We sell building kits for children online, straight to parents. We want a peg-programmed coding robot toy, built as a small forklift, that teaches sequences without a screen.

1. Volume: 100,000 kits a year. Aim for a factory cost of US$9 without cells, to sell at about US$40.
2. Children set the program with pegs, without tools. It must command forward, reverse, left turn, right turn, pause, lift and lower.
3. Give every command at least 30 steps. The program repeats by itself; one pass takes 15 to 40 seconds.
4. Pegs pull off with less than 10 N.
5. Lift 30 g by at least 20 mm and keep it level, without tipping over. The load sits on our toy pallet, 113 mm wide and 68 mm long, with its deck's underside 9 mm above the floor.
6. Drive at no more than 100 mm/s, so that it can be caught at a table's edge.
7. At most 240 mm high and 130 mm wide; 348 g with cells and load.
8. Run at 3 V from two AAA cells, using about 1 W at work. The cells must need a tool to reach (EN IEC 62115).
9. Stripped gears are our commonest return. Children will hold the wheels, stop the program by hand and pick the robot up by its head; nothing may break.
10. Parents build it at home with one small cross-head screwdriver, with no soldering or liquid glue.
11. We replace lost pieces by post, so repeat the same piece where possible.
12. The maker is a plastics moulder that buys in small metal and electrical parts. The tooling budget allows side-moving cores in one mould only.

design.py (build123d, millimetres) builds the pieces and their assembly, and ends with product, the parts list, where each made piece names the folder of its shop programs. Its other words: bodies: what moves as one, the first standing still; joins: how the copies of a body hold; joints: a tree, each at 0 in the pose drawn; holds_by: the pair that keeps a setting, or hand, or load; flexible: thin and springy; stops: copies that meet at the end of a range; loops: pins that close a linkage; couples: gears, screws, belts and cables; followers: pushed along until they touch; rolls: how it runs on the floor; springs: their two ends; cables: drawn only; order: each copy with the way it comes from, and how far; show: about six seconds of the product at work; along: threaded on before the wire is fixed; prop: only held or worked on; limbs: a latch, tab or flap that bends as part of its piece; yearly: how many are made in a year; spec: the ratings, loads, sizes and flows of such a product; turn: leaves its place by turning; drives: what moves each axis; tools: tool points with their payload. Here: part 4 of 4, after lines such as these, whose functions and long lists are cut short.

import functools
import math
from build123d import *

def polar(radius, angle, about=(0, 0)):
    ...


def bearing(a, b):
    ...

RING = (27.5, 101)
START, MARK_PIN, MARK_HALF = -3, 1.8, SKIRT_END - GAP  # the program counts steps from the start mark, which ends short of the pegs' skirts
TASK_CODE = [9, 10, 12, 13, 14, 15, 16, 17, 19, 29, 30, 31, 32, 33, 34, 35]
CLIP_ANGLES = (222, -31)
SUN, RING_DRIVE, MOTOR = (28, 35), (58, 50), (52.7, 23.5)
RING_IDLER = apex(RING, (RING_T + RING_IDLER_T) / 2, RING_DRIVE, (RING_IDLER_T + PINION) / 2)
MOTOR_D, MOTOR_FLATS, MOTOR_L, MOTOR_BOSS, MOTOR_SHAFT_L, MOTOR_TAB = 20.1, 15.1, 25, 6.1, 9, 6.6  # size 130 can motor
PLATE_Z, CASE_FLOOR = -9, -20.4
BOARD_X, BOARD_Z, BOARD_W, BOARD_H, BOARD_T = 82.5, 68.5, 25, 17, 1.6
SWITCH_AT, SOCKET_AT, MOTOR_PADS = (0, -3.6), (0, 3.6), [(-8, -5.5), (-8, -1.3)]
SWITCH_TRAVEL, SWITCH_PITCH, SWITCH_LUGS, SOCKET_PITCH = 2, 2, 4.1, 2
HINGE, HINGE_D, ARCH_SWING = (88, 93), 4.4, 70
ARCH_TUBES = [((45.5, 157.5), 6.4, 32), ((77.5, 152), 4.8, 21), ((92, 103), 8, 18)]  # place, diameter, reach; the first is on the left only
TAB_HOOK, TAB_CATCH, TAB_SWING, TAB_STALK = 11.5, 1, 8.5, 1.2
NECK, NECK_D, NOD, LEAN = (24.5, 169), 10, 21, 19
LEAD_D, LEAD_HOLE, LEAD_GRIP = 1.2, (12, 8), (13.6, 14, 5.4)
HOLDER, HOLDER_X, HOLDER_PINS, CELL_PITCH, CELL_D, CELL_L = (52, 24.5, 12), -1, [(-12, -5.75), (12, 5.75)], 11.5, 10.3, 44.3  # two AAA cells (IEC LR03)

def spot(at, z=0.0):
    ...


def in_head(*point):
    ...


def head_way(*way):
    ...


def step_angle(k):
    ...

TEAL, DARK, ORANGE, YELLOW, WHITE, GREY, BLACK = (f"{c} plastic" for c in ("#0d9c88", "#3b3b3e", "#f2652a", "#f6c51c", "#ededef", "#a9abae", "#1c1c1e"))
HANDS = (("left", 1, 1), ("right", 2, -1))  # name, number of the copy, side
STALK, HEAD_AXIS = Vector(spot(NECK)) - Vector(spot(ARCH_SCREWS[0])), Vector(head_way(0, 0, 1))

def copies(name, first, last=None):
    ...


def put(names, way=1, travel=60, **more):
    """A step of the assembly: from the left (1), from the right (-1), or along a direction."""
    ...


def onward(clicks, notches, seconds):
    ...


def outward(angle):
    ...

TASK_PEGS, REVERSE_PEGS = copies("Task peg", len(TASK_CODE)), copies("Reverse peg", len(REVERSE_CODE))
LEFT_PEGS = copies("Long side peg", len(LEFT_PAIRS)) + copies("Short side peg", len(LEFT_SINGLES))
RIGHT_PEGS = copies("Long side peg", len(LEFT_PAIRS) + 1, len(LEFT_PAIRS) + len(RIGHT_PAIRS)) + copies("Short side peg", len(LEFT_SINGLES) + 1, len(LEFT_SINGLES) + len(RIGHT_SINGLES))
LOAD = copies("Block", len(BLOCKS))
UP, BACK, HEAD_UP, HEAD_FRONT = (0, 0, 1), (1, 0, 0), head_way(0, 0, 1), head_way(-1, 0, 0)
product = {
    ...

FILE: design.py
    # Supply: 3 V from two AAA cells in the head, 0.3 A working and under 2 A stalled. The orange and blue lead takes it to the socket on the board.
    # A 0.5 A resettable fuse and the slide switch (the only stop) lie in the plus side, and a red and a black wire go on to the motor. There are no sensors.
    "cables": [
        *[{"d": LEAD_D, "finish": colour, "through": [
            ["head", in_head(HOLDER_X + HOLDER[1] / 2, HOLDER[0] / 2 - 4, 11 + k), head_way(1, -0.6, -0.6)], ["head", in_head(*LEAD_GRIP[:2], LEAD_GRIP[2] + 1.4 + 0.65 * k), head_way(0, -1, 0)],
            ["head", in_head(LEAD_HOLE[0], LEAD_HOLE[1] - 0.8 * k, 2.5), head_way(0, -0.3, -1)], ["arch", [50, 9 + 0.7 * k, 165.5], [1, 0.4, -0.3]],
            ["arch", spot(polar(68.2, bearing(RING, ARCH_TUBES[1][0]), RING), 1.5 - ARCH_TUBES[1][2] - 0.65 * k), outward(-44)], ["arch", spot(polar(66.5, 26, RING), -9 - 0.7 * k), [0.4, -0.4, -1]],
            ["chassis", [103, 2 + 0.7 * k, 90], [0, 0, -1]], ["chassis", [BOARD_X + BOARD_T + 8.4, k * SOCKET_PITCH / 2, BOARD_Z + SOCKET_AT[1]], [-1, 0, 0]]]} for colour, k in ((ORANGE, 1), ("blue plastic", -1))],
        *[{"d": 1, "finish": colour, "through": [
            ["chassis", [BOARD_X, pad_at[0], BOARD_Z + pad_at[1]], [-1, 0, 0]], ["chassis", [77, -9, 62 + 1.6 * k], [-1, -0.5, -0.3]], ["chassis", [73.6, -14, 61 + 1.3 * k], [-0.4, -1, -0.2]],
            ["chassis", [66, -18.5 - 1.3 * k, 59], [-1, 0, -0.1]], ["chassis", [50, -18.5 - 1.3 * k, 50], [0, 0, -1]],
            ["chassis", [53 - 5 * k, -18.5 - 1.3 * k, 35], [0.4 - 0.7 * k, 0, -1]], ["chassis", spot((MOTOR[0] + (1 - 2 * k) * MOTOR_TAB, MOTOR[1] + 1), PLATE_Z + MOTOR_L + 2), [0, 0, -1]]]}
          for k, (colour, pad_at) in enumerate(zip(("red plastic", "black plastic"), MOTOR_PADS))],
    ],
    "order": [
        {"group": "ring", "steps": [
            {"put": ["Coding ring-1"]}, put("Start mark-1", outward(START + 180), 10), *[put(peg, outward(step_angle(k)), 15) for peg, k in zip(TASK_PEGS, TASK_CODE)],
            *[put(peg, 1, 20) for peg in REVERSE_PEGS]]},

        {"group": "gearbox", "steps": [
            {"put": ["Gearbox plate-1"]}, put(["Motor-1", "Motor shaft-1"]), put("Motor pinion-1", -1), put("Layshaft-1", -1), put("Output shaft-1", -1),
            put("First gear-1", -1), put("Compound gear-1", -1), put("Compound gear-2", -1), put("Final gear-1", -1), put("Gearbox case-1", -1), put(copies("Screw", 5, 6)),
            put("Ring idler-1"), put("Flanged screw-3"), put("Output pinion-1"), put("Output pinion-2"), put("Ring drive pinion-1"), put("Ring drive gear-1"),
            {"group": "reverser", "steps": [{"put": ["Tumbler-1"]}, *[put(gear) for gear in copies("Tumbler gear", 3)], put("Tumbler keeper-1")]},
            put("@reverser"), put("Sun gear-1"), put("Washer-1"), put("@ring", outward(bearing(RING_IDLER, RING)), 30)]},
        {"group": "board", "steps": [{"put": ["Switch board-1"]}, put(["Switch body-1", "Switch lever-1"], BACK), put("Socket-1", BACK)]},
        {"group": "left side", "steps": [
            {"put": ["Chassis left-1"]}, put("Belly left-1", -1), put(["Clip-1", "Clip-3"], -1), put(["Clip cap-1", "Clip cap-3"]), put(["Screw-7", "Screw-9"])]},
        {"put": ["Chassis right-1"]}, put("Belly right-1"), put(["Clip-2", "Clip-4"]), put(["Clip cap-2", "Clip cap-4"], -1), put(["Screw-8", "Screw-10"], -1),
        put("Half axle-2", 1, 80), put("Clutch spring-2"), put("Clutch disc-2"), put("Axle gear-1"), put("Nose gear-1"), put("@gearbox"),
        *[{"put": [f"Clip strut-{n}"], "path": [spot((0, 0), 4.5), outward(angle), spot((0, 0), 40)]} for n, angle in enumerate(CLIP_ANGLES, 1)],  # past the ring's studs
        put(["Tail ball-1", "Window frame-1"]), put("@board"),
        put("Clutch disc-1"), put("Clutch spring-1"), put("Half axle-1"), put("@left side", 1, 90), put(copies("Screw", 4)),
        *[put(peg, 1, 40) for peg in LEFT_PEGS], *[put(peg, -1, 40) for peg in RIGHT_PEGS],
        *[step for hand, n, way in HANDS for step in (
            put(f"Brake shoe {hand}-1", way), put(f"Brake link-{n}", way), put(f"Brake spring-{n}", way), put(f"Brake slider {hand}-1", way), put(f"Flanged screw-{n}", way),
            put(copies("Brake pin", 3 * n - 2, 3 * n), way),
            {"group": f"{hand} outrigger", "steps": [{"put": [f"Outrigger {hand}-1"]}, put(f"Roller-{n}", -way), put(f"Roller pin-{n}", way)]}, put(f"@{hand} outrigger", way), put(f"Nose bracket {hand}-1", way),
            {"group": f"{hand} wheel", "steps": [{"put": [f"Wheel disc-{n}"]}, put(f"Tyre-{n}", -way), put(f"Brake wheel-{n}", -way)]}, put(f"@{hand} wheel", way))],
        {"group": "head", "steps": [
            {"put": ["Head base-1"]}, put("Neck-1", HEAD_UP, 40, turn={"at": spot(NECK), "axis": list(STALK.cross(HEAD_AXIS).normalized()), "angle": STALK.get_angle(HEAD_AXIS)}),
            put("Neck pad-1", HEAD_UP), put("Head shelf-1", HEAD_UP), put(["Cell holder-1", "Cell contacts-1"], HEAD_UP), put(copies("Cell", 2), HEAD_UP),
            put("Head cover-1", HEAD_UP), put("Ear left-1", head_way(0, -1, 0)), put("Ear right-1", head_way(0, 1, 0)), put("Screw-13", head_way(0, -1, 0)), put("Screw-14", head_way(0, 1, 0)),
            put("Face plate-1", HEAD_FRONT), put(copies("Eye barrel", 2), HEAD_FRONT)]},
        put("Arch left-1"), {"put": ["@head"], "path": [[0, 3, 0], [0, 0, 40]]}, put("Arch right-1", -1), put(copies("Screw", 11, 12)), put("Lead clip-1", -1), put("Release tab-1"), put("Release tab-2", -1), put("Plug-1", BACK),
        put("Task lever-1", (-1, 0, 0)), put("Shaft bush-1"), put("Shaft bush-2", -1), put("Cross shaft-1", 1, 90),
        {"group": "carriage", "steps": [
            {"put": ["Upright right-1"]}, put(copies("Cross bar", 2)), put("Upright left-1"), put(copies("Sponge pad", 2), (-1, 0, 0)),
            *[put(f"{piece} {hand}-1", -way, 20) for hand, n, way in HANDS for piece in ("Tine socket", "Tine")]]},
        put("@carriage", (-1, 0, 0)),
        *[put(name, way) for hand, n, way in HANDS for name in (f"Lower link {hand}-1", f"Pivot pin-{n}", f"Upper link {hand}-1")],
        put("Pallet-1", UP, 30), *[put(block, UP) for block in LOAD],
    ],
    "show": [onward(11, 0, 1.4), onward(11, 19, 1.95), onward(23, 19, 1.5), onward(23, 29, 1), {"move": {"head.turn": 35, "left tab": TAB_SWING, "right tab": TAB_SWING}, "seconds": 0.6},
             {"move": {"arch": ARCH_SWING}, "seconds": 1}],
    "spec": {"grams": 348, "volts": 3, "watts": 1},
}
